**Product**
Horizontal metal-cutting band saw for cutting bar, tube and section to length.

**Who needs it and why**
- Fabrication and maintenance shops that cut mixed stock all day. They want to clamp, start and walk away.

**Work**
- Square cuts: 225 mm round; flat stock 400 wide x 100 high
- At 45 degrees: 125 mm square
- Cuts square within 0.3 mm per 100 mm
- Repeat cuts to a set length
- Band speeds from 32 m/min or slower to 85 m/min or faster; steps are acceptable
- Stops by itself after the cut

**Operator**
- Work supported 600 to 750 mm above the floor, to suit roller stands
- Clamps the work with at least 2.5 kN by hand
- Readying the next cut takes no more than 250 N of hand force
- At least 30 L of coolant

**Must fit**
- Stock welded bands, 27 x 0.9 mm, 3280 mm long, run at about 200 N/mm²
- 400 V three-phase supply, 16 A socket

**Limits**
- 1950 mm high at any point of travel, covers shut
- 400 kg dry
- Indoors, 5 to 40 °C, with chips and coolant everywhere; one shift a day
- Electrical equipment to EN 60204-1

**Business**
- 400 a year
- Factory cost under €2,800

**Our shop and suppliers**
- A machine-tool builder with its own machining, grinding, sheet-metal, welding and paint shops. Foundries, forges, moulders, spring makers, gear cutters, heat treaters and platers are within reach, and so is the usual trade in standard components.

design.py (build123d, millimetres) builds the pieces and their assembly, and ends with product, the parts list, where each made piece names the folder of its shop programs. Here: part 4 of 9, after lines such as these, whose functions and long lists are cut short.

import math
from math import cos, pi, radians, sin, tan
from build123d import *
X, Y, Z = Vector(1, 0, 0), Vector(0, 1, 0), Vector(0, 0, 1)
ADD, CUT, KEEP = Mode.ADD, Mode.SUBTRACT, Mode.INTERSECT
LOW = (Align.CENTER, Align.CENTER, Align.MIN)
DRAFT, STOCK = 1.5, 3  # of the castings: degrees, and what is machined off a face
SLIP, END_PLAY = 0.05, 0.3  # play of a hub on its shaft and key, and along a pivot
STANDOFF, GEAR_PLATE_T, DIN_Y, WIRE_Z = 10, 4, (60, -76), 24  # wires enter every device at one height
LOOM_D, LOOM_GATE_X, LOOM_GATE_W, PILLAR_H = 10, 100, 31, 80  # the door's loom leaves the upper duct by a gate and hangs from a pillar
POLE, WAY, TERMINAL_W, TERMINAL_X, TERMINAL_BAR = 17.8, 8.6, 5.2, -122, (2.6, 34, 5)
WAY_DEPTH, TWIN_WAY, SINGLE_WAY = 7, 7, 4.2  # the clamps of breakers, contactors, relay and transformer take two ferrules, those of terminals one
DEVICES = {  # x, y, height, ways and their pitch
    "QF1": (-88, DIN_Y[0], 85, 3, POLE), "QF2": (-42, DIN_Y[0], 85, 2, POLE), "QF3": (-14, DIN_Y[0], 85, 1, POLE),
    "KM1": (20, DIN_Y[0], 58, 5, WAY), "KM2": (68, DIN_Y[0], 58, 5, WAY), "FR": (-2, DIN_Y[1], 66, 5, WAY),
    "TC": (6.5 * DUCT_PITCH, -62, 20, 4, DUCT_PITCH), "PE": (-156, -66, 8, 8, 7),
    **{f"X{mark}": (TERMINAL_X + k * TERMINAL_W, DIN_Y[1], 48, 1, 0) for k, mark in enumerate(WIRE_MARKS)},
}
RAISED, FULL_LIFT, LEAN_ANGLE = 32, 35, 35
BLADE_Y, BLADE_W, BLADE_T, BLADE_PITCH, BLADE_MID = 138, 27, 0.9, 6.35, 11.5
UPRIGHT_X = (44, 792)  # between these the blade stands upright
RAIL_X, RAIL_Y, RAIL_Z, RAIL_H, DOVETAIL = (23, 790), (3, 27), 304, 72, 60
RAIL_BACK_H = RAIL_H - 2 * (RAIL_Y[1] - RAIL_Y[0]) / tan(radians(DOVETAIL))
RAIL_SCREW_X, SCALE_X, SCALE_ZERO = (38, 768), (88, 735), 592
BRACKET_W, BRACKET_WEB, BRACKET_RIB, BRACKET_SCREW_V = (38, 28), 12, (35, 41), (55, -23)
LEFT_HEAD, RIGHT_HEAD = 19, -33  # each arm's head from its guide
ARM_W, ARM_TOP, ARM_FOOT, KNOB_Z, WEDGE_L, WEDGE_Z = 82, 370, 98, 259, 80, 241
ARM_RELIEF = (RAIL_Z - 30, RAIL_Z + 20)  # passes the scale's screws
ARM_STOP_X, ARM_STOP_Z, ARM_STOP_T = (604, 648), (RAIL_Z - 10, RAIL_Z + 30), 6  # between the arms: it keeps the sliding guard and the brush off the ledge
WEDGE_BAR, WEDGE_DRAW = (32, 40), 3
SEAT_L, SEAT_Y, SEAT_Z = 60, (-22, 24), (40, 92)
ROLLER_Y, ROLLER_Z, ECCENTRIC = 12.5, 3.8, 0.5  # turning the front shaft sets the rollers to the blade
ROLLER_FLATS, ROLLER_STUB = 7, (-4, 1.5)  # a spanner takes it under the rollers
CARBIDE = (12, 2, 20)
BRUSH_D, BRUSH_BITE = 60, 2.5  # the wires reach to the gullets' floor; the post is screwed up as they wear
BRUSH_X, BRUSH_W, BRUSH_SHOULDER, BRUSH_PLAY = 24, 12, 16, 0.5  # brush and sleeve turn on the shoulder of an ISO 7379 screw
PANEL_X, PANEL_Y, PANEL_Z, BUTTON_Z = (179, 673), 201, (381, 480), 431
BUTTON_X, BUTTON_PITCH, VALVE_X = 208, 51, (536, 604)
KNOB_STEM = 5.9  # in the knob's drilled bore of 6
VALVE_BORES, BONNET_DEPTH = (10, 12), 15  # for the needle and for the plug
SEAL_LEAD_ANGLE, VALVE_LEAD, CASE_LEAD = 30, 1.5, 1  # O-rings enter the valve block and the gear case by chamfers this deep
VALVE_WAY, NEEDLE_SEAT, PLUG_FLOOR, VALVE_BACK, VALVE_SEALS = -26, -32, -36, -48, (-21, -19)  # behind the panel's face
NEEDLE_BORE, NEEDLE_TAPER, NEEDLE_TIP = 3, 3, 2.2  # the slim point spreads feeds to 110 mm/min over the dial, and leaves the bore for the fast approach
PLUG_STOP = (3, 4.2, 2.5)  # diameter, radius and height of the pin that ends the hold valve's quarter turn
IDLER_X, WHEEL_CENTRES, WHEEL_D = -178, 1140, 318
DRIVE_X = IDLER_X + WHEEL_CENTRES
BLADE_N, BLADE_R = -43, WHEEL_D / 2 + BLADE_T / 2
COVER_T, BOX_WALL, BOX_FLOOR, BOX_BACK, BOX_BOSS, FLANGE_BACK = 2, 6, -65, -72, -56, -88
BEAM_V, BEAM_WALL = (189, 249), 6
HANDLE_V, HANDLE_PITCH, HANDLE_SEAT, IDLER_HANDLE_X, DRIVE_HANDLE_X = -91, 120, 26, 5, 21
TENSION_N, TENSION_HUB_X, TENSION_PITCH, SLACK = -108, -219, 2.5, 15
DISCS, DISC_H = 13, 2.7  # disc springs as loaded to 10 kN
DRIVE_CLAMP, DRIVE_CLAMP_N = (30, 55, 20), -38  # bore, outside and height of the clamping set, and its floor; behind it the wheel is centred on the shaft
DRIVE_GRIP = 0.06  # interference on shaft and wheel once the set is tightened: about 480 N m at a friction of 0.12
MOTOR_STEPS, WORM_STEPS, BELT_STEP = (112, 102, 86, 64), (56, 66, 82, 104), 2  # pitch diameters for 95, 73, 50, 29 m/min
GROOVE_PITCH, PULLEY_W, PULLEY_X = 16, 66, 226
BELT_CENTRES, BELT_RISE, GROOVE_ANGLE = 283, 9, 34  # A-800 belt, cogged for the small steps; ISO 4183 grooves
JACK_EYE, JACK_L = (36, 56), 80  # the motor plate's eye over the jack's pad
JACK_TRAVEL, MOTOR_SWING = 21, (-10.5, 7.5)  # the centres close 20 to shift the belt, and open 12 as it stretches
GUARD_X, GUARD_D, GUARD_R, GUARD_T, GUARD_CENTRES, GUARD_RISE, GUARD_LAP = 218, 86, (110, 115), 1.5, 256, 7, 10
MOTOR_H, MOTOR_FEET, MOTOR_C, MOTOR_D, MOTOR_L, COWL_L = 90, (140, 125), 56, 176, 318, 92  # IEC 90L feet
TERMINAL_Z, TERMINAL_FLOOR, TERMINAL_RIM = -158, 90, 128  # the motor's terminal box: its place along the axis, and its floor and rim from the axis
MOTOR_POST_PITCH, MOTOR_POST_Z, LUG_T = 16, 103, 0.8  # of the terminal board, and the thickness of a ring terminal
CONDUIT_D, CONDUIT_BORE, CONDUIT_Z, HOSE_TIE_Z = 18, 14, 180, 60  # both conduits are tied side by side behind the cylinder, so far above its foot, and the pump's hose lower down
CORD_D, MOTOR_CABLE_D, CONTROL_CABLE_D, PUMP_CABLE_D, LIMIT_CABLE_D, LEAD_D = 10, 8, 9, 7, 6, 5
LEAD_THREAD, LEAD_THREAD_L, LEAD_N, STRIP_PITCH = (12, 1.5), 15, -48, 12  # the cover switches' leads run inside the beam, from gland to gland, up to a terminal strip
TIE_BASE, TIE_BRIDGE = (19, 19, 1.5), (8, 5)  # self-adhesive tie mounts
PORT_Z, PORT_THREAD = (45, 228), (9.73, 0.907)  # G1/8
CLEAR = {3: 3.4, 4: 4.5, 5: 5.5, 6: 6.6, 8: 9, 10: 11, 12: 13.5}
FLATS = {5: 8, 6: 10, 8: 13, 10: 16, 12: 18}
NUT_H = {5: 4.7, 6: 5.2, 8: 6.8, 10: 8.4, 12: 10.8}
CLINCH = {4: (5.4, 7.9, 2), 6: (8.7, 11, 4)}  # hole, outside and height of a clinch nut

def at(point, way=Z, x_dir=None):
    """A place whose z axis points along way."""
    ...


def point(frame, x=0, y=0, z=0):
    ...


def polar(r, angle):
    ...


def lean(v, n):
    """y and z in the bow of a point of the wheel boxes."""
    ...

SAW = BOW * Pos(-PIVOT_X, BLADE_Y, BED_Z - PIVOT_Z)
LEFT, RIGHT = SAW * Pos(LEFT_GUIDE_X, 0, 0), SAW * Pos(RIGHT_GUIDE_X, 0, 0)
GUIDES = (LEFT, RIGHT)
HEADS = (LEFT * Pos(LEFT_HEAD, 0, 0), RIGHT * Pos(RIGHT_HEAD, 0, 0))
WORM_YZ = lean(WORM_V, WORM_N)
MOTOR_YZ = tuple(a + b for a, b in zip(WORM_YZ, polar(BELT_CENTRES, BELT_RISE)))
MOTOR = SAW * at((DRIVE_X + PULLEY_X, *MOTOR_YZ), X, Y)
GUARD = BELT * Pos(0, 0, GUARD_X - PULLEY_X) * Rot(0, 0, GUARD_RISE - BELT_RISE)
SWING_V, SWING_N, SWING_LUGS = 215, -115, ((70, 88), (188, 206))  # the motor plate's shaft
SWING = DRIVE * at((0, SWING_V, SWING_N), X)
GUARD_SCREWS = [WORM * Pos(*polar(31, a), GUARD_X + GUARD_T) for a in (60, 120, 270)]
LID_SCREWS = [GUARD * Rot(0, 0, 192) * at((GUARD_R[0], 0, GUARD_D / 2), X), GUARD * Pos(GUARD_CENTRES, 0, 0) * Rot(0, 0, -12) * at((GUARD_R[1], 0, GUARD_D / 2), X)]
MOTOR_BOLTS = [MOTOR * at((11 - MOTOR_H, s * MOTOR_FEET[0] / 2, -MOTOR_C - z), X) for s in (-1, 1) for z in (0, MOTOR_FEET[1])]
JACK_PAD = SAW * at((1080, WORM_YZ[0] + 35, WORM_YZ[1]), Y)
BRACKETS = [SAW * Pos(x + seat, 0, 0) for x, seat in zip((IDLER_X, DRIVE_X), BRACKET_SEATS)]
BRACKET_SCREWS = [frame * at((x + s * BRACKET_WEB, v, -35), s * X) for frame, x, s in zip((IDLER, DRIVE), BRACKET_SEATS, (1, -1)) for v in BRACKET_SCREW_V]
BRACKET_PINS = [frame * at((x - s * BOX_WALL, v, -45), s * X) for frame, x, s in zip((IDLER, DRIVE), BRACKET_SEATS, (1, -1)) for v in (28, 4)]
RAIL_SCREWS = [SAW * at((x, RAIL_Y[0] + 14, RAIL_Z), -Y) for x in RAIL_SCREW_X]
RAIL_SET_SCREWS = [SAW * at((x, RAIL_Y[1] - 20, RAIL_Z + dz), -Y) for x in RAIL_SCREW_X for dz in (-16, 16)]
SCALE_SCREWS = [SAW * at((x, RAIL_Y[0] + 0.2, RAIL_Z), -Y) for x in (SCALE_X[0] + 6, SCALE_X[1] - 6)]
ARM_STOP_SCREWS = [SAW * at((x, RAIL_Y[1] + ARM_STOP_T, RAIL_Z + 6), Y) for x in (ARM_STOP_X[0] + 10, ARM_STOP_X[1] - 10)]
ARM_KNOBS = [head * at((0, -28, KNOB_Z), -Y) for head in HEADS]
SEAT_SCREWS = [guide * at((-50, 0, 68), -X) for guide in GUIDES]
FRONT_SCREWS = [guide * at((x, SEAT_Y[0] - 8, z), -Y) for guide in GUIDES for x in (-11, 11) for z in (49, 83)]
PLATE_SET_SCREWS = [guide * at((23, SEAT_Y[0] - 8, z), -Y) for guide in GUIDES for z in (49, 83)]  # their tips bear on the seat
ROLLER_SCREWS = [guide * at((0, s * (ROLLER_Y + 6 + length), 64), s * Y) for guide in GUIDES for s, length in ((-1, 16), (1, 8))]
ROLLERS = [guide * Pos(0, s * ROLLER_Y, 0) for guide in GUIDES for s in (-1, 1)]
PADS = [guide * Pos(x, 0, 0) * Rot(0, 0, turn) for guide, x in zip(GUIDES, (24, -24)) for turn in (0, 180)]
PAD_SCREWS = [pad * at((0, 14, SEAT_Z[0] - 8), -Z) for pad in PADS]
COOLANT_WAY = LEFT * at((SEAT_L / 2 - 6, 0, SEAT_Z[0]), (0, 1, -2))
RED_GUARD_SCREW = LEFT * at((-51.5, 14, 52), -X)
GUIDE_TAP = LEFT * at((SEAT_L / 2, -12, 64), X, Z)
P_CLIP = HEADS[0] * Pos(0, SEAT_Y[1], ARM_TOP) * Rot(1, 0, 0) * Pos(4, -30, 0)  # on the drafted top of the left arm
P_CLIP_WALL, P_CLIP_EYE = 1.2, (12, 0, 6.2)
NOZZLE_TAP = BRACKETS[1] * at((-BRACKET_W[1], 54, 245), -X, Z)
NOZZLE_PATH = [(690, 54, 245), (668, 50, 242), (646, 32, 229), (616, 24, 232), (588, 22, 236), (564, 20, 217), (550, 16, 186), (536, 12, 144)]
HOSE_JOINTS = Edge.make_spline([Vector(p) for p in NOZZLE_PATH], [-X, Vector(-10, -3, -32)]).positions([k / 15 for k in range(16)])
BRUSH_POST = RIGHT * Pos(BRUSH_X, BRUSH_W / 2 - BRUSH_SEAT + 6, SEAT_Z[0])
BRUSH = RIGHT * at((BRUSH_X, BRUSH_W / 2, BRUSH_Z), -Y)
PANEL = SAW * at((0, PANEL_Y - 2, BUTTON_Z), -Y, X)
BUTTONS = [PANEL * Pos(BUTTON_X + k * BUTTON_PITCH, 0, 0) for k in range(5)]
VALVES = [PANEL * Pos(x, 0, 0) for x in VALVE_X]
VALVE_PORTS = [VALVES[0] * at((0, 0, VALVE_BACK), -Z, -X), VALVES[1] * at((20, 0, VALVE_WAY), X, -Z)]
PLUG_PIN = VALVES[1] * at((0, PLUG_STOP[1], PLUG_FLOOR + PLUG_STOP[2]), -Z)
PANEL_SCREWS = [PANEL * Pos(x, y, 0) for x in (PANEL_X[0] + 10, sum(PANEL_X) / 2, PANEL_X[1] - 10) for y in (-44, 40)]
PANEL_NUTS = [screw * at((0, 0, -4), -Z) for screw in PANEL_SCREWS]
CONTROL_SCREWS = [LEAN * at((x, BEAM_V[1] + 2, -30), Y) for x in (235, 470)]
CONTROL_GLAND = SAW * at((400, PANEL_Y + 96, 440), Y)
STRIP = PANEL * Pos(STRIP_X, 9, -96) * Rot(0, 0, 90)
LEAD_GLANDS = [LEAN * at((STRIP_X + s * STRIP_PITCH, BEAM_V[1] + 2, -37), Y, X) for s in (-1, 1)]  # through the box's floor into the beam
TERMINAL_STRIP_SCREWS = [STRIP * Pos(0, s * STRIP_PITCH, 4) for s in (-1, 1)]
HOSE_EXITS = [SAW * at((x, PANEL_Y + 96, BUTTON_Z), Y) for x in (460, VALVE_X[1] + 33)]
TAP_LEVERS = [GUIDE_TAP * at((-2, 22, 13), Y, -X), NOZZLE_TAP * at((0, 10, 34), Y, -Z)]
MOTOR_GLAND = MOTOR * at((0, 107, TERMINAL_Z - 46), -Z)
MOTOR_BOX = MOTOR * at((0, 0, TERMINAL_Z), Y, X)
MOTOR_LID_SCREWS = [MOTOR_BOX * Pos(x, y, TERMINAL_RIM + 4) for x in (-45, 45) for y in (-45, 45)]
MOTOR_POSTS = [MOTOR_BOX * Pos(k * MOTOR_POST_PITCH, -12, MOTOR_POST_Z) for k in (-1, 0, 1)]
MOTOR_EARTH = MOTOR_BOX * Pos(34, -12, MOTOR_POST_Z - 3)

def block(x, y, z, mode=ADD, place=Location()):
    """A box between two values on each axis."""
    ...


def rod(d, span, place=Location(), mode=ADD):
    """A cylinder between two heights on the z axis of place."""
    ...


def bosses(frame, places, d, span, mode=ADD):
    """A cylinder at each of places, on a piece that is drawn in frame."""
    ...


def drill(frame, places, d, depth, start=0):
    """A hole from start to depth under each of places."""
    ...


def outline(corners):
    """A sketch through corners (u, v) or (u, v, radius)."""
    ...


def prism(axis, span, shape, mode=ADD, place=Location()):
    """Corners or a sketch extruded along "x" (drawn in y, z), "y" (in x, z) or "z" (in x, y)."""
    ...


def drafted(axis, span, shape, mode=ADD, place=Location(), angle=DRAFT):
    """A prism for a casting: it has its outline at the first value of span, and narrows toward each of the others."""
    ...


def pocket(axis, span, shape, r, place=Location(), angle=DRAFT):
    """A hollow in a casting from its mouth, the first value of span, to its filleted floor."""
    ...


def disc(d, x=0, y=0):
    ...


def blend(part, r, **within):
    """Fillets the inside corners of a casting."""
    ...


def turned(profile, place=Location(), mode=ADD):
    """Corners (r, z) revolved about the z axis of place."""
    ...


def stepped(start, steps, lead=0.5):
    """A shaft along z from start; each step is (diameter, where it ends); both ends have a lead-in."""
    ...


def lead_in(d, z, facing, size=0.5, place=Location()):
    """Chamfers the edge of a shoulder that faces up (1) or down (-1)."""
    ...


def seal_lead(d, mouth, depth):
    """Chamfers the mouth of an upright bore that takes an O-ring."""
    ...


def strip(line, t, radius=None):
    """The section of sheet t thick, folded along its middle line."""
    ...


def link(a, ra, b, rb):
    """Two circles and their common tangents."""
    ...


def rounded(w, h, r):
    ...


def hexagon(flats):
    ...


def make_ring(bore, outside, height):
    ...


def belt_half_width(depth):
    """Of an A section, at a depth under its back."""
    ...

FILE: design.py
def motor_plate_casting():
    face, shaft = MOTOR_YZ[0] - MOTOR_H, lean(SWING_V, SWING_N)
    low, high, eye, sole = MOTOR_YZ[1] - 88, MOTOR_YZ[1] + 88, (WORM_YZ[0] + 81, WORM_YZ[1]), face + STOCK
    ear = link(shaft, 20, (sole, shaft[1]), 22.5)
    jack_arm = [(sole, low + 5), (sole, low + 31), (eye[0] + 10, eye[1] - 19, 3), (eye[0] + 10, eye[1] + 13), (eye[0] - 10, eye[1] + 12, 3), (eye[0] - 10, eye[1] - 36, 3)]
    with BuildPart() as plate:
        drafted("y", (sole, face - 14), [(25, low, 6), (194, low, 6), (194, high, 6), (25, high, 6)])
        for section, left in ((ear, SWING_LUGS[0][1] - 4), (ear, SWING_LUGS[1][0] - 19), (jack_arm, 106.5)):
            with BuildPart():
                prism("x", (left, left + 23), section)
                drafted("y", (sole, 240), [(left, 90), (left + 23, 90), (left + 23, 320), (left, 320)], KEEP, angle=1)
        for z in ((low, MOTOR_YZ[1] - 20), (MOTOR_YZ[1], shaft[1] - 15)):
            blend(plate, 3, z=z)
        drafted("y", (sole, face - 26), disc(22, PULLEY_X - MOTOR_C, MOTOR_YZ[1] + MOTOR_FEET[0] / 2))  # for the bolt beside the ear
    return plate.part


def make_motor_plate():
    frame = SAW * Pos(DRIVE_X, 0, 0)
    with BuildPart() as plate:
        add(motor_plate_casting())
        block((0, 200), (200, MOTOR_YZ[0] - MOTOR_H), (90, 320), KEEP)
        for lug in SWING_LUGS:
            block((lug[0] - 0.2, lug[1] + 0.2), (240, 308), (240, 320), CUT)
        bosses(frame, [SWING], 16, (60, 210), CUT)
        bosses(frame, [JACK_PAD], 10, (0, 60), CUT)
        bosses(frame, [JACK_PAD], 20, (JACK_L, 160), CUT)  # the jack screw is fitted through this hole
        drill(frame, MOTOR_BOLTS, 8, 29)
    return plate.part


def make_swing_shaft():
    left, right = SWING_LUGS[0][0], SWING_LUGS[1][1]
    with BuildPart() as shaft:
        stepped(left - 4, [(15.95, left - 1.1), (15.2, left), (15.95, right), (15.2, right + 1.1), (15.95, right + 4)])
    return shaft.part


def guard_outline(inset):
    return link((0, 0), GUARD_R[0] - inset, (GUARD_CENTRES, 0), GUARD_R[1] - inset)


def make_belt_guard_back():
    slack, tight = (tuple(point(GUARD.inverse() * SWING * Rot(0, 0, angle) * SWING.inverse() * MOTOR))[:2] for angle in MOTOR_SWING)
    with BuildPart() as plate:
        prism("z", (0, GUARD_T), guard_outline(0))
        rod(42, (0, GUARD_T), mode=CUT)
        prism("z", (0, GUARD_T), link(slack, 19, tight, 19), CUT)  # for the motor's shaft
        drill(GUARD, GUARD_SCREWS, CLEAR[6], GUARD_T)
    return plate.part


def make_belt_guard_lap():  # the notched edge that laps over the back; a flat piece of its own
    with BuildPart() as lap:
        prism("z", (-GUARD_T, 0), guard_outline(0))
        prism("z", (-GUARD_T, 0), guard_outline(GUARD_LAP), CUT)
        for x, r, start in zip((0, GUARD_CENTRES), GUARD_R, (96, -84)):
            with Locations((x, 0)), PolarLocations(r - GUARD_LAP, 29, start, 174):
                Box(2 * GUARD_LAP - 6, GUARD_T, 4 * GUARD_T, mode=CUT)
    return lap.part


def make_belt_guard_band():
    with BuildPart() as band:
        prism("z", (GUARD_T, GUARD_D - GUARD_T - 0.5), guard_outline(GUARD_T))
        prism("z", (0, GUARD_D), guard_outline(GUARD_T + 2.5), CUT)
        prism("z", (0, GUARD_D), [(0, 0), (GUARD_CENTRES, 0), (GUARD_CENTRES + 400, -140), (-400, -140)], CUT)
        drill(GUARD, LID_SCREWS, CLEAR[6], 8)
    return band.part


def make_belt_lid():
    with BuildPart() as lid:
        prism("z", (0, GUARD_T), guard_outline(0))
    return lid.part


def make_belt_lid_band():
    with BuildPart() as band:
        prism("z", (GUARD_T + 0.5, GUARD_D - GUARD_T), guard_outline(0))
        prism("z", (0, GUARD_D), guard_outline(GUARD_T), CUT)
        block((-200, 500), (-12, 200), (0, GUARD_D), CUT)
        drill(GUARD, LID_SCREWS, CLEAR[6], 4)
    return band.part

# Rail and guides

def rail_bracket_casting(k):
    """k: 0 on the idler box, 1 on the drive box, where a pad lets the arm stand over the rail's end. A rib parts the pockets of the two screws."""
    s, front = (1, -1)[k], RAIL_Y[1] + (-STOCK, 13)[k]
    wall, back, (below, above) = front + 11, -57, BRACKET_RIB
    on_rib = lambda y, v: (y, lean(v, 0)[1] + (lean(v, 0)[0] - y) * tan(radians(LEAN_ANGLE)))
    upper = [on_rib(68, above), (68, 262), (84, 262), (96, 232), lean(74, back), lean(above, back)]
    lower = [on_rib(wall, below), lean(below, back), lean(-40, back), (wall, 128)]
    with BuildPart() as bracket:
        drafted("x", (-s * STOCK, s * BRACKET_W[k]), [(front, 336), (62, 336, 4), (103, 240, 10), (*lean(85, -66), 4), (*lean(-46, -66), 4), (front, 122)])
        for corners in (upper, lower):
            pocket("x", (s * BRACKET_W[k], s * BRACKET_WEB), [(*corner, 4) for corner in corners], 2)
        if k:
            drafted("x", (STOCK, -BRACKET_W[k]), rounded(20, 42, 2), place=Pos(0, RAIL_Y[1] - STOCK + 10, RAIL_Z))
            blend(bracket, 3, z=(RAIL_Z - 25, RAIL_Z + 25))
    return bracket.part


def make_rail_bracket(k):
    with BuildPart() as bracket:
        add(rail_bracket_casting(k))
        block((0, (1, -1)[k] * BRACKET_W[k]), (RAIL_Y[1], 200), (80, 340), KEEP)
        if k:
            drill(BRACKETS[k], [NOZZLE_TAP], 8, 14)
        drill(BRACKETS[k], BRACKET_SCREWS[2 * k:2 * k + 2], CLEAR[10], 19)
        bosses(BRACKETS[k], BRACKET_PINS[2 * k:2 * k + 2], 6, (0, 25), CUT)
        drill(BRACKETS[k], RAIL_SCREWS[k:k + 1], 12, 36)
    return bracket.part


def dovetail(play=0):
    return [(RAIL_Y[0], RAIL_Z - RAIL_H / 2 - play), (RAIL_Y[1], RAIL_Z - RAIL_BACK_H / 2 - play), (RAIL_Y[1], RAIL_Z + RAIL_BACK_H / 2 + play), (RAIL_Y[0], RAIL_Z + RAIL_H / 2 + play)]


def make_guide_rail():
    with BuildPart() as rail:
        prism("x", RAIL_X, dovetail())
        block(RAIL_X, (RAIL_Y[0], RAIL_Y[0] + 1), (RAIL_Z - 24, RAIL_Z + 24), CUT)
        drill(SAW, RAIL_SCREWS, CLEAR[12], 10)
        drill(SAW, RAIL_SCREWS, 20, 0, -14)
        drill(SAW, RAIL_SET_SCREWS, 8, 20, -4)
        drill(SAW, SCALE_SCREWS, 3, 9)
        drill(SAW, ARM_STOP_SCREWS, 6, ARM_STOP_T + 14)
    return rail.part


def make_arm_stop():
    with BuildPart() as bar:
        block(ARM_STOP_X, (RAIL_Y[1], RAIL_Y[1] + ARM_STOP_T), ARM_STOP_Z)
        drill(SAW, ARM_STOP_SCREWS, CLEAR[6], ARM_STOP_T)
    return bar.part


def scale_ticks():
    """x, foot and tip of each: centimetres above, half inches below."""
    return [(SCALE_ZERO - k * step, RAIL_Z + 3 * s, RAIL_Z + s * (9 if k % major else 13)) for step, count, major, s in ((10, 46, 5, 1), (12.7, 37, 2, -1)) for k in range(count)]


def make_scale():
    face = RAIL_Y[0] + 0.2
    with BuildPart() as rule:
        block(SCALE_X, (face, face + 0.8), (RAIL_Z - 22, RAIL_Z + 22))
        with BuildSketch(Plane.XZ.offset(-face)):
            for x, foot, tip in scale_ticks():
                with Locations((x, (foot + tip) / 2)):
                    Rectangle(0.3, abs(tip - foot))
        extrude(amount=-0.3, mode=CUT)
        drill(SAW, SCALE_SCREWS, CLEAR[3], 1)
    return rule.part


def guide_arm_casting(k):
    head, half, foot = (LEFT_HEAD, RIGHT_HEAD)[k], ARM_W / 2, ARM_FOOT - STOCK
    with BuildPart() as arm:
        drafted("y", (SEAT_Y[1], -30, 38), [(head - half, ARM_TOP, 6), (head + half, ARM_TOP, 6), (head + half, 240), (32, 135), (32, foot), (-50, foot), (-50, 125), (head - half, 230)], angle=1)
        prism("x", (-80, 80), [(-24, ARM_TOP), (38, ARM_TOP), (38, 235), (SEAT_Y[1], 125), (SEAT_Y[1], foot), (-28, foot)], KEEP)
        fillet(arm.faces().sort_by(Axis.Y)[0].edges(), 3)
        drafted("y", (SEAT_Y[1], -24), [(-50 - STOCK, 43), (STOCK - SEAT_L / 2, 43), (STOCK - SEAT_L / 2, ARM_FOOT + 4), (-50 - STOCK, ARM_FOOT + 4)], angle=1)
        pocket("y", (38, -10), [(-39, 112, 8), (21, 112, 8), (head * 0.8 + half - 13, 220, 8), (head * 0.8 - half + 11, 220, 8)], 5)  # hollow behind
        turned([(0, 0), (13, 0), (14, -6), (0, -6)], GUIDES[k].inverse() * ARM_KNOBS[k])
        blend(arm, 2, y=(-30, -20), z=(KNOB_Z - 20, KNOB_Z + 20))
    return arm.part


def make_guide_arm(k):
    _, _, hook, top = dovetail(0.03)
    with BuildPart() as arm:
        add(guide_arm_casting(k))
        prism("x", (-80, 80), [(RAIL_Y[0], WEDGE_Z), (40, WEDGE_Z), (40, hook[1]), hook, top], CUT)
        block((-80, 80), (RAIL_Y[0] - 3, RAIL_Y[0]), ARM_RELIEF, CUT)
        prism("y", (-30, 30), [(-SEAT_L / 2, 30), (40, 30), (40, ARM_FOOT), (-SEAT_L / 2, ARM_FOOT, 6)], CUT)
        block((-60, -50), (-30, 30), (30, 115), CUT)
        drill(GUIDES[k], ARM_KNOBS[k:k + 1], CLEAR[10], 32)
        drill(GUIDES[k], SEAT_SCREWS[k:k + 1], CLEAR[8], 20)
        if k == 0:
            drill(LEFT, [RED_GUARD_SCREW], 6, 17)
            drill(LEFT, [P_CLIP], 4, 9)
    return arm.part


def make_arm_wedge():
    """From bright flat bar; it stands back from the arm, so that the knob can draw it up the rail's flank."""
    (front, low), slope = dovetail()[0], tan(radians(DOVETAIL))
    back, top = front + WEDGE_DRAW + WEDGE_BAR[0], WEDGE_Z + WEDGE_BAR[1]
    with BuildPart() as wedge:
        block((-WEDGE_L / 2, WEDGE_L / 2), (front + WEDGE_DRAW, back), (WEDGE_Z, top))
        prism("x", (-WEDGE_L / 2, WEDGE_L / 2), [(front, low), (front + (top - low) * slope, top), (front, top)], CUT)
        drill(HEADS[0], ARM_KNOBS[:1], 10, 66)
    return wedge.part


def make_guide_seat(k):
    guide = GUIDES[k]
    with BuildPart() as seat:
        block((-SEAT_L / 2, SEAT_L / 2), SEAT_Y, SEAT_Z)
        bosses(guide, [ROLLERS[2 * k] * Pos(ECCENTRIC, 0), ROLLERS[2 * k + 1]], 12, SEAT_Z, CUT)
        drill(guide, SEAT_SCREWS[k:k + 1], 8, 38)
        drill(guide, FRONT_SCREWS[4 * k:4 * k + 4], 5, 18)
        drill(guide, PAD_SCREWS[2 * k:2 * k + 2], 5, 19)
        drill(guide, ROLLER_SCREWS[2 * k:2 * k + 1], CLEAR[6], 20)
        drill(guide, ROLLER_SCREWS[2 * k + 1:2 * k + 2], 6, 12)
        if k == 0:  # coolant runs from the tap down onto the blade's back
            drill(guide, [GUIDE_TAP], PORT_THREAD[0], 9)
            drill(guide, [COOLANT_WAY], 4, 27, -3)
        else:
            drill(guide, [BRUSH_POST], 8, 0, -18)
    return seat.part


def make_guide_plate():
    with BuildPart() as plate:
        block((-29, 29), (SEAT_Y[0] - 8, SEAT_Y[0]), SEAT_Z)
        drill(LEFT, FRONT_SCREWS[:4], CLEAR[5], 8)
        drill(LEFT, ROLLER_SCREWS[:1], 6, 16)
        drill(LEFT, PLATE_SET_SCREWS[:2], 5, 8)
    return plate.part


def make_roller_shaft(front, eccentric=0, shank=12):
    """The front one is the eccentric; the rear one also carries the thrust bearing that backs the blade."""
    back = BLADE_MID + BLADE_W / 2 + 0.05
    neck = [(12, SEAT_Z[0] - 2), (16, SEAT_Z[0])] if front else [(12, back), (15, back + 12), (22, SEAT_Z[0])]
    with BuildPart() as shaft:
        stepped(ROLLER_STUB[0] if front else 1, [(9, ROLLER_Z - 1.1), (8.6, ROLLER_Z), (9, ROLLER_Z + 21), *neck, (10, SEAT_Z[0] + 1)], 0.3)
        rod(shank, (SEAT_Z[0], SEAT_Z[1] - 2), Pos(eccentric, 0))
        lead_in(shank, SEAT_Z[1] - 2, 1, place=Pos(eccentric, 0))
        if eccentric:
            for s in (-1, 1):
                block((s * ROLLER_FLATS / 2, s * 6), (-6, 6), ROLLER_STUB, CUT)
    return shaft.part


def make_guide_pad():
    with BuildPart() as pad:
        prism("x", (-6, 6), [(0.5 + CARBIDE[1], 6), (8, 6), (8, SEAT_Z[0] - 8), (21, SEAT_Z[0] - 8), (21, SEAT_Z[0]), (0.5 + CARBIDE[1], SEAT_Z[0])])
        drill(PADS[0], PAD_SCREWS[:1], CLEAR[5], 8)
    return pad.part


def make_brush_post():
    with BuildPart() as post:
        stepped(-82, [(16, -62), (10, -12), (6.2, -10), (8, 10)])
        block((-8, 8), (-9, -6), (-82, -62), CUT)
        drill(BRUSH_POST, [BRUSH], 6, 20)
    return post.part


# Control box

def control_outline(inset):
    front, foot = PANEL_Y + inset, BEAM_V[1] + inset
    toe = (lean(foot, 0)[0] - front) / cos(radians(LEAN_ANGLE))
    return [(front, PANEL_Z[1] - inset), (PANEL_Y + 96 - inset, PANEL_Z[1] - inset), (PANEL_Y + 96 - inset, 410), lean(foot, BOX_BACK + inset), lean(foot, toe)]


def make_control_box():
    with BuildPart() as box:
        prism("x", (PANEL_X[0] + 2, PANEL_X[1] - 2), strip([(PANEL_Y + 1, PANEL_Z[1] - 16), *control_outline(1), (PANEL_Y + 1, PANEL_Z[0] + 13)], 2))
        drill(SAW, PANEL_NUTS, CLINCH[4][0], 2)
        drill(SAW, CONTROL_SCREWS, CLEAR[6], 2)
        drill(SAW, [CONTROL_GLAND], 20.5, 2)
        drill(SAW, LEAD_GLANDS, 13, 2)
        drill(SAW, HOSE_EXITS, 18, 2)
        drill(SAW, TERMINAL_STRIP_SCREWS, 3, 6)
    return box.part


def make_control_box_end():
    with BuildPart() as end:
        prism("x", (0, 2), [(*corner, 4) for corner in control_outline(0)])
    return end.part


def feed_ticks():
    """The dial round the feed knob."""
    return [Pos(VALVE_X[0], 0) * Rot(0, 0, 225 - 30 * k) * Pos(25, 0) for k in range(10)]


def make_control_panel():
    with BuildPart() as panel:
        block((PANEL_X[0] + 4, PANEL_X[1] - 4), (PANEL_Z[0] - BUTTON_Z, PANEL_Z[1] - BUTTON_Z - 4), (-2, 0))
        drill(PANEL, BUTTONS, 22.3, 2)  # 22 mm devices
        for button in BUTTONS:
            block((-1.6, 1.6), (0, 13), (-2, 0), CUT, PANEL.inverse() * button)
        drill(PANEL, VALVES, 16.5, 2)
        drill(PANEL, PANEL_SCREWS, CLEAR[4], 2)
        for tick in feed_ticks():
            block((-2.5, 2.5), (-0.15, 0.15), (-0.3, 0), CUT, tick)
    return panel.part


def valve_mouths():
    """Diameter and mouth of the bores for the needle and for the plug."""
    return [(d, (x - VALVE_X[0], 0, -BONNET_DEPTH)) for d, x in zip(VALVE_BORES, VALVE_X)]


def make_valve_block():
    apart = VALVE_X[1] - VALVE_X[0]
    with BuildPart() as valve:
        block((-20, apart + 20), (-16, 16), (VALVE_BACK, -2))
        drill(VALVES[0], VALVES, 16, BONNET_DEPTH)  # M16x1.5 for the bonnets
        rod(VALVE_BORES[0], (NEEDLE_SEAT, 0), mode=CUT)
        rod(NEEDLE_BORE, (VALVE_BACK, 0), mode=CUT)  # the needle's seat
        rod(VALVE_BORES[1], (PLUG_FLOOR, 0), Pos(apart, 0), CUT)
        for d, mouth in valve_mouths():
            seal_lead(d, mouth, VALVE_LEAD)
        bosses(VALVES[0], [PLUG_PIN], PLUG_STOP[0], (0, 10.5), CUT)
        rod(6, (0, apart + 20), at((0, 0, VALVE_WAY), X), CUT)
        drill(VALVES[0], VALVE_PORTS, PORT_THREAD[0], 9)
    return valve.part


def make_valve_bonnet():
    with BuildPart() as bonnet:
        stepped(-13, [(14, -10.5), (16, -2.5), (13.7, 1)])
        prism("z", (0, 5), hexagon(22))
        rod(8, (-13, 5), mode=CUT)
    return bonnet.part


def make_feed_needle():
    with BuildPart() as needle:
        turned([(0, -NEEDLE_TIP), (NEEDLE_BORE / 2 - NEEDLE_TIP * tan(radians(NEEDLE_TAPER)), -NEEDLE_TIP), (NEEDLE_BORE / 2, 0), (2.5, 1), (2.5, 8), (0, 8)], Pos(0, 0, NEEDLE_SEAT))
        stepped(NEEDLE_SEAT + 8, [(9.95, VALVE_SEALS[0] - 1), (7.5, VALVE_SEALS[0] + 1), (9.95, -16), (6.5, -14), (8, 5), (KNOB_STEM, 22)], 0.3)
    return needle.part


def make_hold_plug(port=True):
    with BuildPart() as plug:
        stepped(PLUG_FLOOR + END_PLAY / 2, [(11.97, VALVE_SEALS[1] - 1), (9.5, VALVE_SEALS[1] + 1), (11.97, -13 - END_PLAY / 2), (8 - SLIP, 5), (KNOB_STEM, 22)])
        if port:
            rod(4, (-6, 6), at((0, 0, VALVE_WAY), Y), CUT)
            prism("z", (0, PLUG_STOP[2] + 0.5), rounded(12 + PLUG_STOP[0], 12 + PLUG_STOP[0], 2), CUT, Pos(6, 6, PLUG_FLOOR))  # the stop pin's way
    return plug.part


def make_valve_knob():
    with BuildPart() as knob:
        turned([(14, 1), (21, 1), (21, 4), (15, 9), (14, 30, 2), (0, 30), (0, 22), (3, 22), (3, 6), (14, 6)])
        rod(4, (0, 16), at((0, 0, 16), -Y), CUT)
    return knob.part


# Bought parts

def make_cap_screw(d, length):
    head, key = {4: (7, 3), 5: (8.5, 4), 6: (10, 5), 8: (13, 6), 10: (16, 8), 12: (18, 10)}[d]
    with BuildPart() as screw:
        stepped(-length, [(d, 0), (head, d)])
        prism("z", (0.45 * d, d), hexagon(key), CUT)
    return screw.part


def make_hex_bolt(d, length):
    with BuildPart() as bolt:
        rod(d, (-length, 0))
        prism("z", (0, {6: 4, 8: 5.3, 10: 6.4, 12: 7.5}[d]), hexagon(FLATS[d]))
    return bolt.part


def make_pan_screw(d, length):
    head, high = {3: (5.6, 2.4), 4: (8, 3.1)}[d]
    with BuildPart() as screw:
        turned([(0, -length), (d / 2, -length), (d / 2, 0), (head / 2, 0), (head / 2, high, high / 2), (0, high)])
        for turn in (0, 90):
            block((-d / 2, d / 2), (-0.4, 0.4), (high / 2, high), CUT, Rot(0, 0, turn))
    return screw.part


def make_set_screw(d, length):
    with BuildPart() as screw:
        stepped(-length, [(d, 0)])
        prism("z", (-0.4 * d, 0), hexagon(d / 2), CUT)
    return screw.part


def make_ball(d):
    with BuildPart() as ball:
        Sphere(d / 2)
    return ball.part


def make_carbide_face():
    with BuildPart() as face:
        Box(*CARBIDE, align=(Align.CENTER, Align.MIN, Align.MIN))
    return face.part


def make_nut(d):
    with BuildPart() as nut:
        prism("z", (0, NUT_H[d]), hexagon(FLATS[d]))
        rod(d, (0, NUT_H[d]), mode=CUT)
    return nut.part


def make_stop_nut(d):
    with BuildPart() as nut:
        prism("z", (0, 0.65 * d), hexagon(FLATS[d] + 1))
        turned([(0, 0), (FLATS[d] / 2, 0), (FLATS[d] / 2, d, 1.5), (0, d)])
        Hole(d / 2)
    return nut.part


def make_slotted_nut():
    with BuildPart() as nut:
        turned([(12, 0), (21, 0), (21, 8), (17, 10), (12, 10)])
        with PolarLocations(21, 4):
            Box(5, 5, 24, mode=CUT)
    return nut.part


def make_gland_nut():
    with BuildPart() as nut:
        prism("z", (0, 6), hexagon(26))
        rod(20, (0, 6), mode=CUT)
    return nut.part


def make_hose_tail():
    with BuildPart() as tail:
        turned([(3, -12), (13.22, -12), (13.22, 6), (4, 6), *[(r, z + dz) for z in (11, 17, 23) for r, dz in ((4, 0), (4.5, 0))], (4, 28), (3, 28)])  # G3/4
        with BuildPart():
            prism("z", (0, 6), hexagon(30))
            rod(6, (0, 6), mode=CUT)
    return tail.part


def make_p_clip():
    eye = at(P_CLIP_EYE, Y)
    with BuildPart() as clip:
        rod(10 + 2 * P_CLIP_WALL, (-5, 5), eye)
        prism("z", (0, 2 * P_CLIP_WALL), [(-5, -5, 3), (P_CLIP_EYE[0], -5), (P_CLIP_EYE[0], 5), (-5, 5, 3)])
        rod(10, (-5, 5), eye, CUT)
        rod(CLEAR[4], (0, 2 * P_CLIP_WALL), mode=CUT)
    return clip.part


def make_pillar():
    with BuildPart() as pillar:
        prism("z", (0, PILLAR_H), hexagon(10))
        rod(4, (-6, 0))
        rod(4, (PILLAR_H - 10, PILLAR_H), mode=CUT)
    return pillar.part


def make_tie_mount():
    """The wires lie on its saddle along x, and the tie passes under it."""
    wide, high = TIE_BRIDGE
    with BuildPart() as mount:
        prism("z", (0, TIE_BASE[2]), rounded(*TIE_BASE[:2], 2))
        block((-wide / 2, wide / 2), (-2.5, 2.5), (0, high))
        block((-2.2, 2.2), (-2.5, 2.5), (TIE_BASE[2], high - 1.5), CUT)
    return mount.part


def make_lead_gland():
    with BuildPart() as gland:
        stepped(-LEAD_THREAD_L, [(LEAD_THREAD[0], 0), (14, 19)], 1)
        for z in ((0, 4), (8, 14)):
            prism("z", z, hexagon(15))
        rod(LEAD_D, (-LEAD_THREAD_L, 19), mode=CUT)
    return gland.part


def make_ear_clip():
    with BuildPart() as clip:
        rod(11.2, (0, 6))
        block((0, 8.5), (-2, 2), (0, 6))
        rod(10, (0, 6), mode=CUT)
        block((0, 7.9), (-1.4, 1.4), (0, 6), CUT)
    return clip.part


def make_clinch_nut(d):
    shank, outside, high = CLINCH[d]
    with BuildPart() as nut:
        turned([(d / 2, -0.9), (shank / 2, -0.9), (shank / 2, 0), (outside / 2, 0), (outside / 2, high), (d / 2, high)])
    return nut.part


def make_strainer():
    with BuildPart() as basket:
        turned([(0, -40), (24.5, -40), (24.5, 0), (32, 0), (32, 0.6), (23.9, 0.6), (23.9, -39.4), (0, -39.4)])
        with Locations((0, 0, -21)):
            with PolarLocations(24, 40, 4.5):
                Box(4, 1, 30, mode=CUT)
    return basket.part


def make_bearing_ring(bore, outside, width, inner):
    race = bore + 0.32 * (outside - bore)
    return make_ring(bore, race, width) if inner else make_ring(race + 0.4, outside, width)


def make_key(width, height, length):
    with BuildPart() as key:
        prism("x", (0, height), link((0, (width - length) / 2), width / 2, (0, (length - width) / 2), width / 2))
    return key.part


def make_square_key(width, height, length):
    with BuildPart() as key:
        block((0, height), (-width / 2, width / 2), (-length / 2, length / 2))
    return key.part


def make_clamping_set():
    """Its taper rings and the heads of their M6 screws, drawn as one and as tightened: it presses on shaft and wheel."""
    bore, outside, height = DRIVE_CLAMP
    with BuildPart() as unit:
        rod(outside + DRIVE_GRIP, (0, height))
        rod(bore - DRIVE_GRIP, (0, height), mode=CUT)
        with Locations((0, 0, height)):
            with PolarLocations((bore + outside) / 4, 10):
                Cylinder(5, 6, align=LOW)
    return unit.part


def make_spring_dowel(d, length):
    with BuildPart() as pin:
        stepped(0, [(d, length)], 0.4)
        rod(0.6 * d, (0, length), mode=CUT)
        block((0, d), (-0.2, 0.2), (0, length), CUT)
    return pin.part


def make_spring_plunger():
    with BuildPart() as plunger:
        turned([(0, 0), (1.7, 0, 0.9), (1.7, 1), (3, 1), (3, 15), (0, 15)])
        prism("z", (12.5, 15), hexagon(3), CUT)
    return plunger.part


def make_circlip(groove, outside, thick):
    with BuildPart() as clip:
        rod(outside, (0, thick))
        rod(groove, (0, thick), mode=CUT)
        block((0, outside), (-1, 1), (0, thick), CUT)
    return clip.part


def make_o_ring(bore, cord):
    with BuildPart() as ring:
        Torus((bore + cord) / 2, cord / 2)
    return ring.part


def make_disc_spring():
    with BuildPart() as disc:
        turned([(20, -DISC_H / 2), (20, 2.5 - DISC_H / 2), (10.2, DISC_H / 2), (10.2, DISC_H / 2 - 2.5)])
    return disc.part


def make_screw_plug():
    with BuildPart() as plug:
        stepped(-10, [(16, 0), (21, 3)])
        prism("z", (3, 9), hexagon(17))
    return plug.part


def make_sight_glass():
    with BuildPart() as glass:
        rod(16, (-10, 0))
        prism("z", (0, 6), hexagon(20))
        turned([(6, 6), (9.5, 6), (9.5, 8), (8, 8)])  # rim of the window
    return glass.part


def make_gland(bore):
    with BuildPart() as gland:
        stepped(-9, [(20, 0), (24, 26)], 1)
        for z in ((0, 6), (12, 20)):
            prism("z", z, hexagon(27))
        rod(bore, (-9, 26), mode=CUT)
    return gland.part


def make_conduit_gland():
    """The conduit snaps into its mouth, and the cable passes on."""
    with BuildPart() as gland:
        add(make_gland(CONDUIT_BORE))
        rod(CONDUIT_D, (8, 26), mode=CUT)
    return gland.part


def make_grommet(hole, bore):
    lip = hole / 2 + 1.5
    with BuildPart() as grommet:
        turned([(bore / 2, -4), (lip, -4, 1), (lip, -2), (hole / 2, -2), (hole / 2, 0), (lip, 0), (lip, 2, 1), (bore / 2, 2)])
    return grommet.part


def make_terminal_strip():
    with BuildPart() as terminals:
        block((-5, 5), (-1.5 * STRIP_PITCH, 1.5 * STRIP_PITCH), (0, 4))
        for y in [(k - 1.5) * STRIP_PITCH for k in range(4)]:
            block((-10, 10), (y - 3, y + 3), (0, 14))
            for s in (-1, 1):
                rod(SINGLE_WAY, (3, 10), at((0, y, 7), s * X), CUT)
                rod(4, (11, 14), Pos(5 * s, y), CUT)
        drill(STRIP, TERMINAL_STRIP_SCREWS, CLEAR[3], 4)
    return terminals.part


def make_hose_elbow():
    with BuildPart() as elbow:
        rod(PORT_THREAD[0], (-8, 0))
        prism("z", (0, 20), hexagon(14))
        rod(12, (0, 34), at((0, 0, 13), X))
        rod(5, (-8, 15), mode=CUT)
        rod(4, (0, 34), at((0, 0, 13), X), CUT)
    return elbow.part


def make_blade():
    """The teeth point backward on the wheels and downward between the guides."""
    twist, width, twist_from = 90 - LEAN_ANGLE, (-BLADE_W / 2, BLADE_W / 2), IDLER_X + SLACK + 10
    turn = lambda x: -twist * min(max((x - twist_from) / (UPRIGHT_X[0] - twist_from), 0), 1, (DRIVE_X - x) / (DRIVE_X - UPRIGHT_X[1]))
    run = lambda x: Pos(x, -BLADE_R, 0) * Rot(turn(x), 0, 0)
    section = Plane.YZ * Face.make_rect(BLADE_T, BLADE_W)
    gullet = Solid.extrude(Plane.XZ.offset(2) * outline([(-2.9, width[0] - 0.2), (2.9, width[0] - 0.2), (-2.4, width[0] + 2.6)]).face(), (0, 4, 0))
    straight = [IDLER_X + (k + 0.75) * BLADE_PITCH for k in range(int(WHEEL_CENTRES / BLADE_PITCH))]
    angles = [math.degrees((k + 0.9) * BLADE_PITCH / BLADE_R) for k in range(int(pi * BLADE_R / BLADE_PITCH))]
    with BuildPart() as blade:
        prism("z", width, link((IDLER_X, 0), WHEEL_D / 2 + BLADE_T, (DRIVE_X, 0), WHEEL_D / 2 + BLADE_T))
        prism("z", width, link((IDLER_X, 0), WHEEL_D / 2, (DRIVE_X, 0), WHEEL_D / 2), CUT)
        block((twist_from, DRIVE_X), (-WHEEL_D, 0), width, CUT)
        block((0, UPRIGHT_X[1] - UPRIGHT_X[0]), (-BLADE_T / 2, BLADE_T / 2), width, place=run(UPRIGHT_X[0]))
        for a, b in ((twist_from, UPRIGHT_X[0]), (UPRIGHT_X[1], DRIVE_X)):
            add(Solid.make_loft([(run(a + (b - a) * k / 6) * section).outer_wire() for k in range(7)]))
        with Locations(*[run(x) for x in straight], *[Pos(x, BLADE_R, 0) * Rot(0, 0, 180) for x in straight],
                       *[Pos(x, 0, 0) * Rot(0, 0, start + a) * Pos(0, -BLADE_R, 0) for x, start in ((DRIVE_X, 0), (IDLER_X, 180)) for a in angles]):
            add(gullet, mode=CUT)
    return blade.part


def make_belt():
    a, b = WORM_STEPS[BELT_STEP] / 2, MOTOR_STEPS[BELT_STEP] / 2
    spread = math.degrees(math.acos((a - b) / BELT_CENTRES))
    section = lambda x, r, angle: Pos(x, 0, 0) * Rot(0, 0, angle) * Plane.XZ.location * outline([(r + 3.3, -6.5), (r + 3.3, 6.5), (r - 4.7, belt_half_width(8)), (r - 4.7, -belt_half_width(8))])
    with BuildPart() as belt:
        revolve(section(0, a, spread), Axis.Z, 360 - 2 * spread)
        for s in (-1, 1):
            extrude(section(0, a, s * spread), BELT_CENTRES * sin(radians(spread)), dir=(*polar(1, s * (spread - 90)), 0))
        revolve(section(BELT_CENTRES, b, -spread), Axis((BELT_CENTRES, 0, 0), Z), 2 * spread)
    return belt.part


def motor_board():
    """Six M4 posts with their nuts: U1, V1 and W1 toward the cable, and behind them the three that a link joins in star."""
    posts = [MOTOR_BOX.inverse() * post * Pos(0, row * MOTOR_POST_PITCH, 0) for row in (0, -1) for post in MOTOR_POSTS]
    with BuildPart() as board:
        prism("z", (TERMINAL_FLOOR - MOTOR_POST_Z, -3), rounded(3 * MOTOR_POST_PITCH + 2, 2 * MOTOR_POST_PITCH + 2, 3), place=posts[1] * Pos(0, -MOTOR_POST_PITCH / 2))
        for post in posts:
            rod(4, (0, 7), post)
            for z in ((-3, 0), (LUG_T, LUG_T + 3.2)):
                prism("z", z, hexagon(7), place=post)
        prism("z", (0, LUG_T), rounded(2 * MOTOR_POST_PITCH + 9, 9, 4), place=posts[4])
    return board.part

def make_motor_housing():
    back, box, board, earth_screw = COWL_L - MOTOR_L, MOTOR.inverse() * MOTOR_BOX, motor_board(), make_pan_screw(4, 8)
    with BuildPart() as housing:
        turned([(0, -12), (34, -12), (40, -30), (72, -42, 8), (78, -62), (78, -72), (74, -72), (74, back + 8), (MOTOR_D / 2 - 1.5, back + 8), (MOTOR_D / 2 - 1.5, back - 14), (0, back - 14)])
        with Locations((0, 0, back)):
            with PolarLocations(79, 32):
                Box(16, 3, -72 - back, align=LOW)
        for angle in (0, 90, 270):
            prism("z", (-72, -58), rounded(16, 16, 4), place=Pos(*polar(84, angle)))  # lugs of the front shield
            block((72, 87), (-6, 6), (back, -72), place=Rot(0, 0, angle))
        block((81, 90), (-16, 16), (-194, -106), CUT, Rot(0, 0, 45))
        block((70, 81), (-16, 16), (-194, -106), place=Rot(0, 0, 45))  # pad for a rating plate
        for z in (-186, -114):
            rod(3, (77, 81), at((0, 0, z), (*polar(1, 45), 0)), CUT)
        for s in (-1, 1):
            span = (-MOTOR_C - MOTOR_FEET[1] - 18, -MOTOR_C + 14)
            block((-MOTOR_H, 11 - MOTOR_H), (s * 42, s * 86), span)
            block((-MOTOR_H, -50), (s * 42, s * 56), span)
        prism("z", (60, 88), rounded(70, 70, 6), place=box)
        prism("z", (88, 126), rounded(92, 92, 12), place=box)
        prism("z", (126, TERMINAL_RIM), rounded(104, 104, 6), place=box)
        bosses(MOTOR, MOTOR_LID_SCREWS, 9, (-14, -4))
        prism("z", (TERMINAL_FLOOR, TERMINAL_RIM), rounded(84, 84, 8), CUT, box)
        bosses(MOTOR, [MOTOR_GLAND], 28, (-9, 0))
        bosses(MOTOR, [MOTOR_EARTH], 10, (-10, 0))
        drill(MOTOR, [MOTOR_GLAND], 20, 9)  # M20 cable entry
        drill(MOTOR, MOTOR_LID_SCREWS, 4, 14)
        drill(MOTOR, [MOTOR_EARTH], 4, 9)
        add(MOTOR.inverse() * MOTOR_EARTH * Pos(0, 0, LUG_T) * earth_screw)
        add(box * board)
        rod(25.2, (-MOTOR_L, 0), mode=CUT)
        rod(81, (-190.2, -79.8), mode=CUT)
        drill(MOTOR, MOTOR_BOLTS, 10, 11)
    return housing.part


def make_motor_lid():
    screw = make_pan_screw(4, 12)
    with BuildPart() as lid:
        prism("z", (TERMINAL_RIM, TERMINAL_RIM + 4), rounded(104, 104, 6))
        extrude(Pos(0, 0, TERMINAL_RIM + 4) * outline(rounded(90, 90, 14)), 11, taper=35)
        for place in MOTOR_LID_SCREWS:
            add(MOTOR_BOX.inverse() * place * screw)
    return lid.part


def make_motor_cowl():
    r, screw = MOTOR_D / 2, make_pan_screw(4, 1)
    with BuildPart() as cowl:
        turned([(0, 0), (66, 0, 6), (r, 36, 8), (r, COWL_L), (r - 1.5, COWL_L), (r - 1.5, 36.5, 7), (65, 1.5, 5), (0, 1.5)])
        with Locations(*[(11 * i, 11 * j) for i in range(-5, 6) for j in range(-5, 6) if 1.5 < math.hypot(i, j) < 5.2]):
            Box(8, 8, 4, mode=CUT)
        for angle in (0, 120, 240):
            place = at((*polar(r + 1, angle), COWL_L - 10), (*polar(1, angle), 0))
            rod(9, (-2, 0), place)
            add(place * screw)
    return cowl.part


def make_rating_plate():
    with BuildPart() as plate:
        revolve(Plane.XZ * outline([(MOTOR_D / 2 + r, z) for r, z in ((0, COWL_L - 42), (0.5, COWL_L - 42), (0.5, COWL_L - 2), (0, COWL_L - 2))]), Axis.Z, 62)
    return plate.part


def make_motor_shaft():
    with BuildPart() as shaft:
        stepped(20 - MOTOR_L, [(25, -190), (80, -80), (25, 0), (24, 50)], 1)
        prism("x", (8, 15), link((0, 9), 4, (0, 41), 4))
        with Locations((0, 0, 26 - MOTOR_L)):
            with PolarLocations(38, 7):
                Box(56, 3, 36, align=LOW)  # fan
    return shaft.part


def make_bridge_handle():
    end = HANDLE_PITCH / 2 + 12
    with BuildPart() as handle:
        prism("y", (-13, 13), [(-end, 0), (4 - end, 42, 20), (end - 4, 42, 20), (end, 0), (end - 22, 0), (end - 24, 30, 10), (24 - end, 30, 10), (22 - end, 0)])
        fillet([e for e in handle.edges() if abs(e.center().Y) > 12 and e.center().Z > 1], 3)
        for s in (-1, 1):
            for d, floor in ((CLEAR[6], 0), (11, HANDLE_SEAT)):
                rod(d, (floor, 42), Pos(s * HANDLE_PITCH / 2, 0), CUT)
    return handle.part


def make_lobed_knob():
    with BuildPart() as knob:
        turned([(0, -55), (5, -55), (5, 0), (13, 0), (14, 10), (31, 12), (31, 32, 4), (19, 32), (19, 30), (17, 30), (16, 32), (0, 32)])
        with PolarLocations(41, 7):
            Cylinder(14, 80, mode=CUT)
    return knob.part


def make_beam_plug():
    inside = lambda more: rounded(60 - 2 * BEAM_WALL + more, 70 - 2 * BEAM_WALL + more, 2)
    with BuildPart() as plug:
        prism("z", (0, 3), rounded(60, 70, BEAM_WALL + 2))
        prism("z", (-8, 0), inside(-3))
        for z in (-3.5, -6.5):
            prism("z", (z, z + 1.5), inside(0.08))  # fins
        prism("z", (-8, 0), inside(-7), CUT)
    return plug.part


def make_brush():
    with BuildPart() as brush:
        turned([(4.05, 0), (13, 0), (14, 2), (BRUSH_D / 2, 0), (BRUSH_D / 2, 12), (14, 10), (13, 12), (4.05, 12)])
        turned([(BRUSH_D / 2 + r * BRUSH_BITE, 6 + z * BLADE_T / 2) for r, z in ((-1, -1), (1, -1), (1, 1), (-1, 1))], mode=CUT)  # the wires part round the teeth
        with PolarLocations(25, 36, 5):
            Box(18, 1, 30, mode=CUT)
    return brush.part


def make_brush_screw():
    with BuildPart() as screw:
        stepped(-11, [(6, 0), (8, BRUSH_SHOULDER), (13, BRUSH_SHOULDER + 5.5)])
        prism("z", (BRUSH_SHOULDER + 2, BRUSH_SHOULDER + 6), hexagon(4), CUT)
    return screw.part


def make_guide_tap():
    body = at((0, 14, 14), X)
    with BuildPart() as tap:
        rod(9.73, (-6, 0))
        block((-8, 8), (-8, 22), (0, 22))
        prism("z", (8, 42), hexagon(16), place=body)
        turned([(0, 42), (5, 42), *[(r, z + dz) for z in (48, 54, 60) for r, dz in ((4, 0), (5, 0.5))], (4, 66), (0, 66)], body)
        rod(5, (0, 66), body, CUT)
        rod(5, (-6, 16), mode=CUT)
        rod(4, (0, 14), at((0, 0, 13), Y), CUT)
        tap_stem(GUIDE_TAP.inverse() * TAP_LEVERS[0], CUT)
    return tap.part


def tap_stem(place=Location(), mode=ADD):
    """Its collar keeps the lever in the tap."""
    turned([(0, 0), (2.5, 0), (2.5, -2), (3.5, -2), (3.5, -4), (0, -4)], place, mode)


def make_tap_lever():
    with BuildPart() as lever:
        rod(8, (0, 4))
        prism("z", (4, 9), link((0, 0), 7, (-30, 0), 5))
        tap_stem()
    return lever.part


def make_nozzle_tap():
    with BuildPart() as tap:
        rod(8, (-10, 0))
        prism("z", (0, 50), hexagon(20))
        for port in (X, Y):
            turned([(0, 6), (4, 6), *[(r, z + dz) for z in (15, 21) for r, dz in ((4, 0), (5, 0.5))], (4, 28), (0, 28)], at((0, 0, 16), port))
            rod(4, (1, 28), at((0, 0, 16), port), CUT)
        rod(5, (13, 50), mode=CUT)
        rod(9.73, (41, 50), mode=CUT)  # G1/8
        tap_stem(NOZZLE_TAP.inverse() * TAP_LEVERS[1], CUT)
    return tap.part


def make_pipe_connector():
    with BuildPart() as connector:
        stepped(-7, [(9.73, 5), (9.6, 13)])
        prism("z", (0, 5), hexagon(14))
        rod(5, (-7, 13), mode=CUT)
    return connector.part


def make_jointed_hose():
    links = [(at(a, b - a) * Rot(0, 0, 50 * k), (b - a).length) for k, (a, b) in enumerate(zip(HOSE_JOINTS, HOSE_JOINTS[1:]))]
    with BuildPart() as hose:
        rod(12, (0, 8), at(NOZZLE_PATH[0], X))
        for place, length in links:
            turned([(0, -2), (4.5, -2), (5, 3), (8, length - 6), (8, length - 3), (6.5, length), (0, length)], place)
        rod(9.6, (1, 8), at(NOZZLE_PATH[0], X), CUT)
        for place, length in links:
            turned([(0, -3), (2.6, -3), (3.8, 3.3), (6.8, length - 5.7), (6.8, length - 3.3), (5.8, length - 1.2), (0, length - 1.2)], place, CUT)
        rod(7.6, (length - 2, length), place, CUT)
    return hose.part


def make_nozzle():
    with BuildPart() as nozzle:
        turned([(2.7, -4), (3.8, -4), (3.8, 0), (7.5, 0), (7.5, 9), (4.5, 18), (2.7, 33), (1.5, 33), (3.3, 18), (6.3, 9), (6.3, 1.2), (2.7, 1.2)])
    return nozzle.part


def make_din_rail(length):
    with BuildPart() as rail:
        prism("x", (-length / 2, length / 2), [(s * y, z) for s in (1, -1) for y, z in [(13.5, 0), (13.5, 6.5), (17.5, 6.5), (17.5, 7.5), (12.5, 7.5), (12.5, 1)][::s]])
        with GridLocations(length - 18, 0, 2, 1):
            Hole(CLEAR[4] / 2)
    return rail.part


def wire_ways(device, top):
    """Where the wires go in from above and below, each under its clamping screw."""
    _, _, height, ways, pitch = DEVICES[device]
    for x in [(k - (ways - 1) / 2) * pitch for k in range(ways)]:
        for s in (-1, 1):
            rod(TWIN_WAY if pitch >= WAY else SINGLE_WAY, (max(height / 2 - WAY_DEPTH, 1), height / 2), at((x, 0, WIRE_Z), s * Y), CUT)
            rod(3.6, (top - 3, top), Pos(x, s * max(height / 2 - 4, 0)), CUT)


def make_rail_device(device, width, depth):
    """A breaker, contactor, relay or terminal with its catches for the 35 mm rail."""
    height, half = DEVICES[device][2], width / 2
    with BuildPart() as unit:
        block((-half, half), (-height / 2, height / 2), (3, 0.65 * depth))
        block((-half, half), (max(-22.5, 8 - height / 2), min(22.5, height / 2 - 8)), (3, depth))
        block((-half, half), (-17, 17), (0, 7.5), CUT)
        block((-half, half), (-17.5, 17.5), (6.5, 7.5), CUT)
        wire_ways(device, 0.65 * depth)
        if device.startswith("QF"):
            prism("x", (2 - half, half - 2), [(-6, depth), (6, depth), (12, depth + 7), (8, depth + 9)])  # toggle
        if device.startswith("KM"):
            block((-5, 5), (-4, 4), (depth - 3, depth), CUT)  # shows the armature
        if device == "FR":
            for x, d in ((-10, 14), (12, 7)):
                rod(d, (depth, depth + 3), Pos(x, 0))  # current dial and reset button
        if device.startswith("X"):
            with Locations((0, 0, WIRE_Z)):
                Box(*TERMINAL_BAR, mode=CUT)
    return unit.part


def make_terminal_bar():
    """The metal of a terminal, which takes a wire at each end."""
    with BuildPart() as bar:
        with Locations((0, 0, WIRE_Z)):
            Box(*TERMINAL_BAR)
    return bar.part


def make_end_stop():
    with BuildPart() as clamp:
        prism("x", (-4, 4), [(-22, 3), (22, 3), (22, 24), (10, 35), (-10, 35), (-22, 24)])
        block((-4, 4), (-17, 17), (0, 7.5), CUT)
        block((-4, 4), (-17.5, 17.5), (6.5, 7.5), CUT)
    return clamp.part
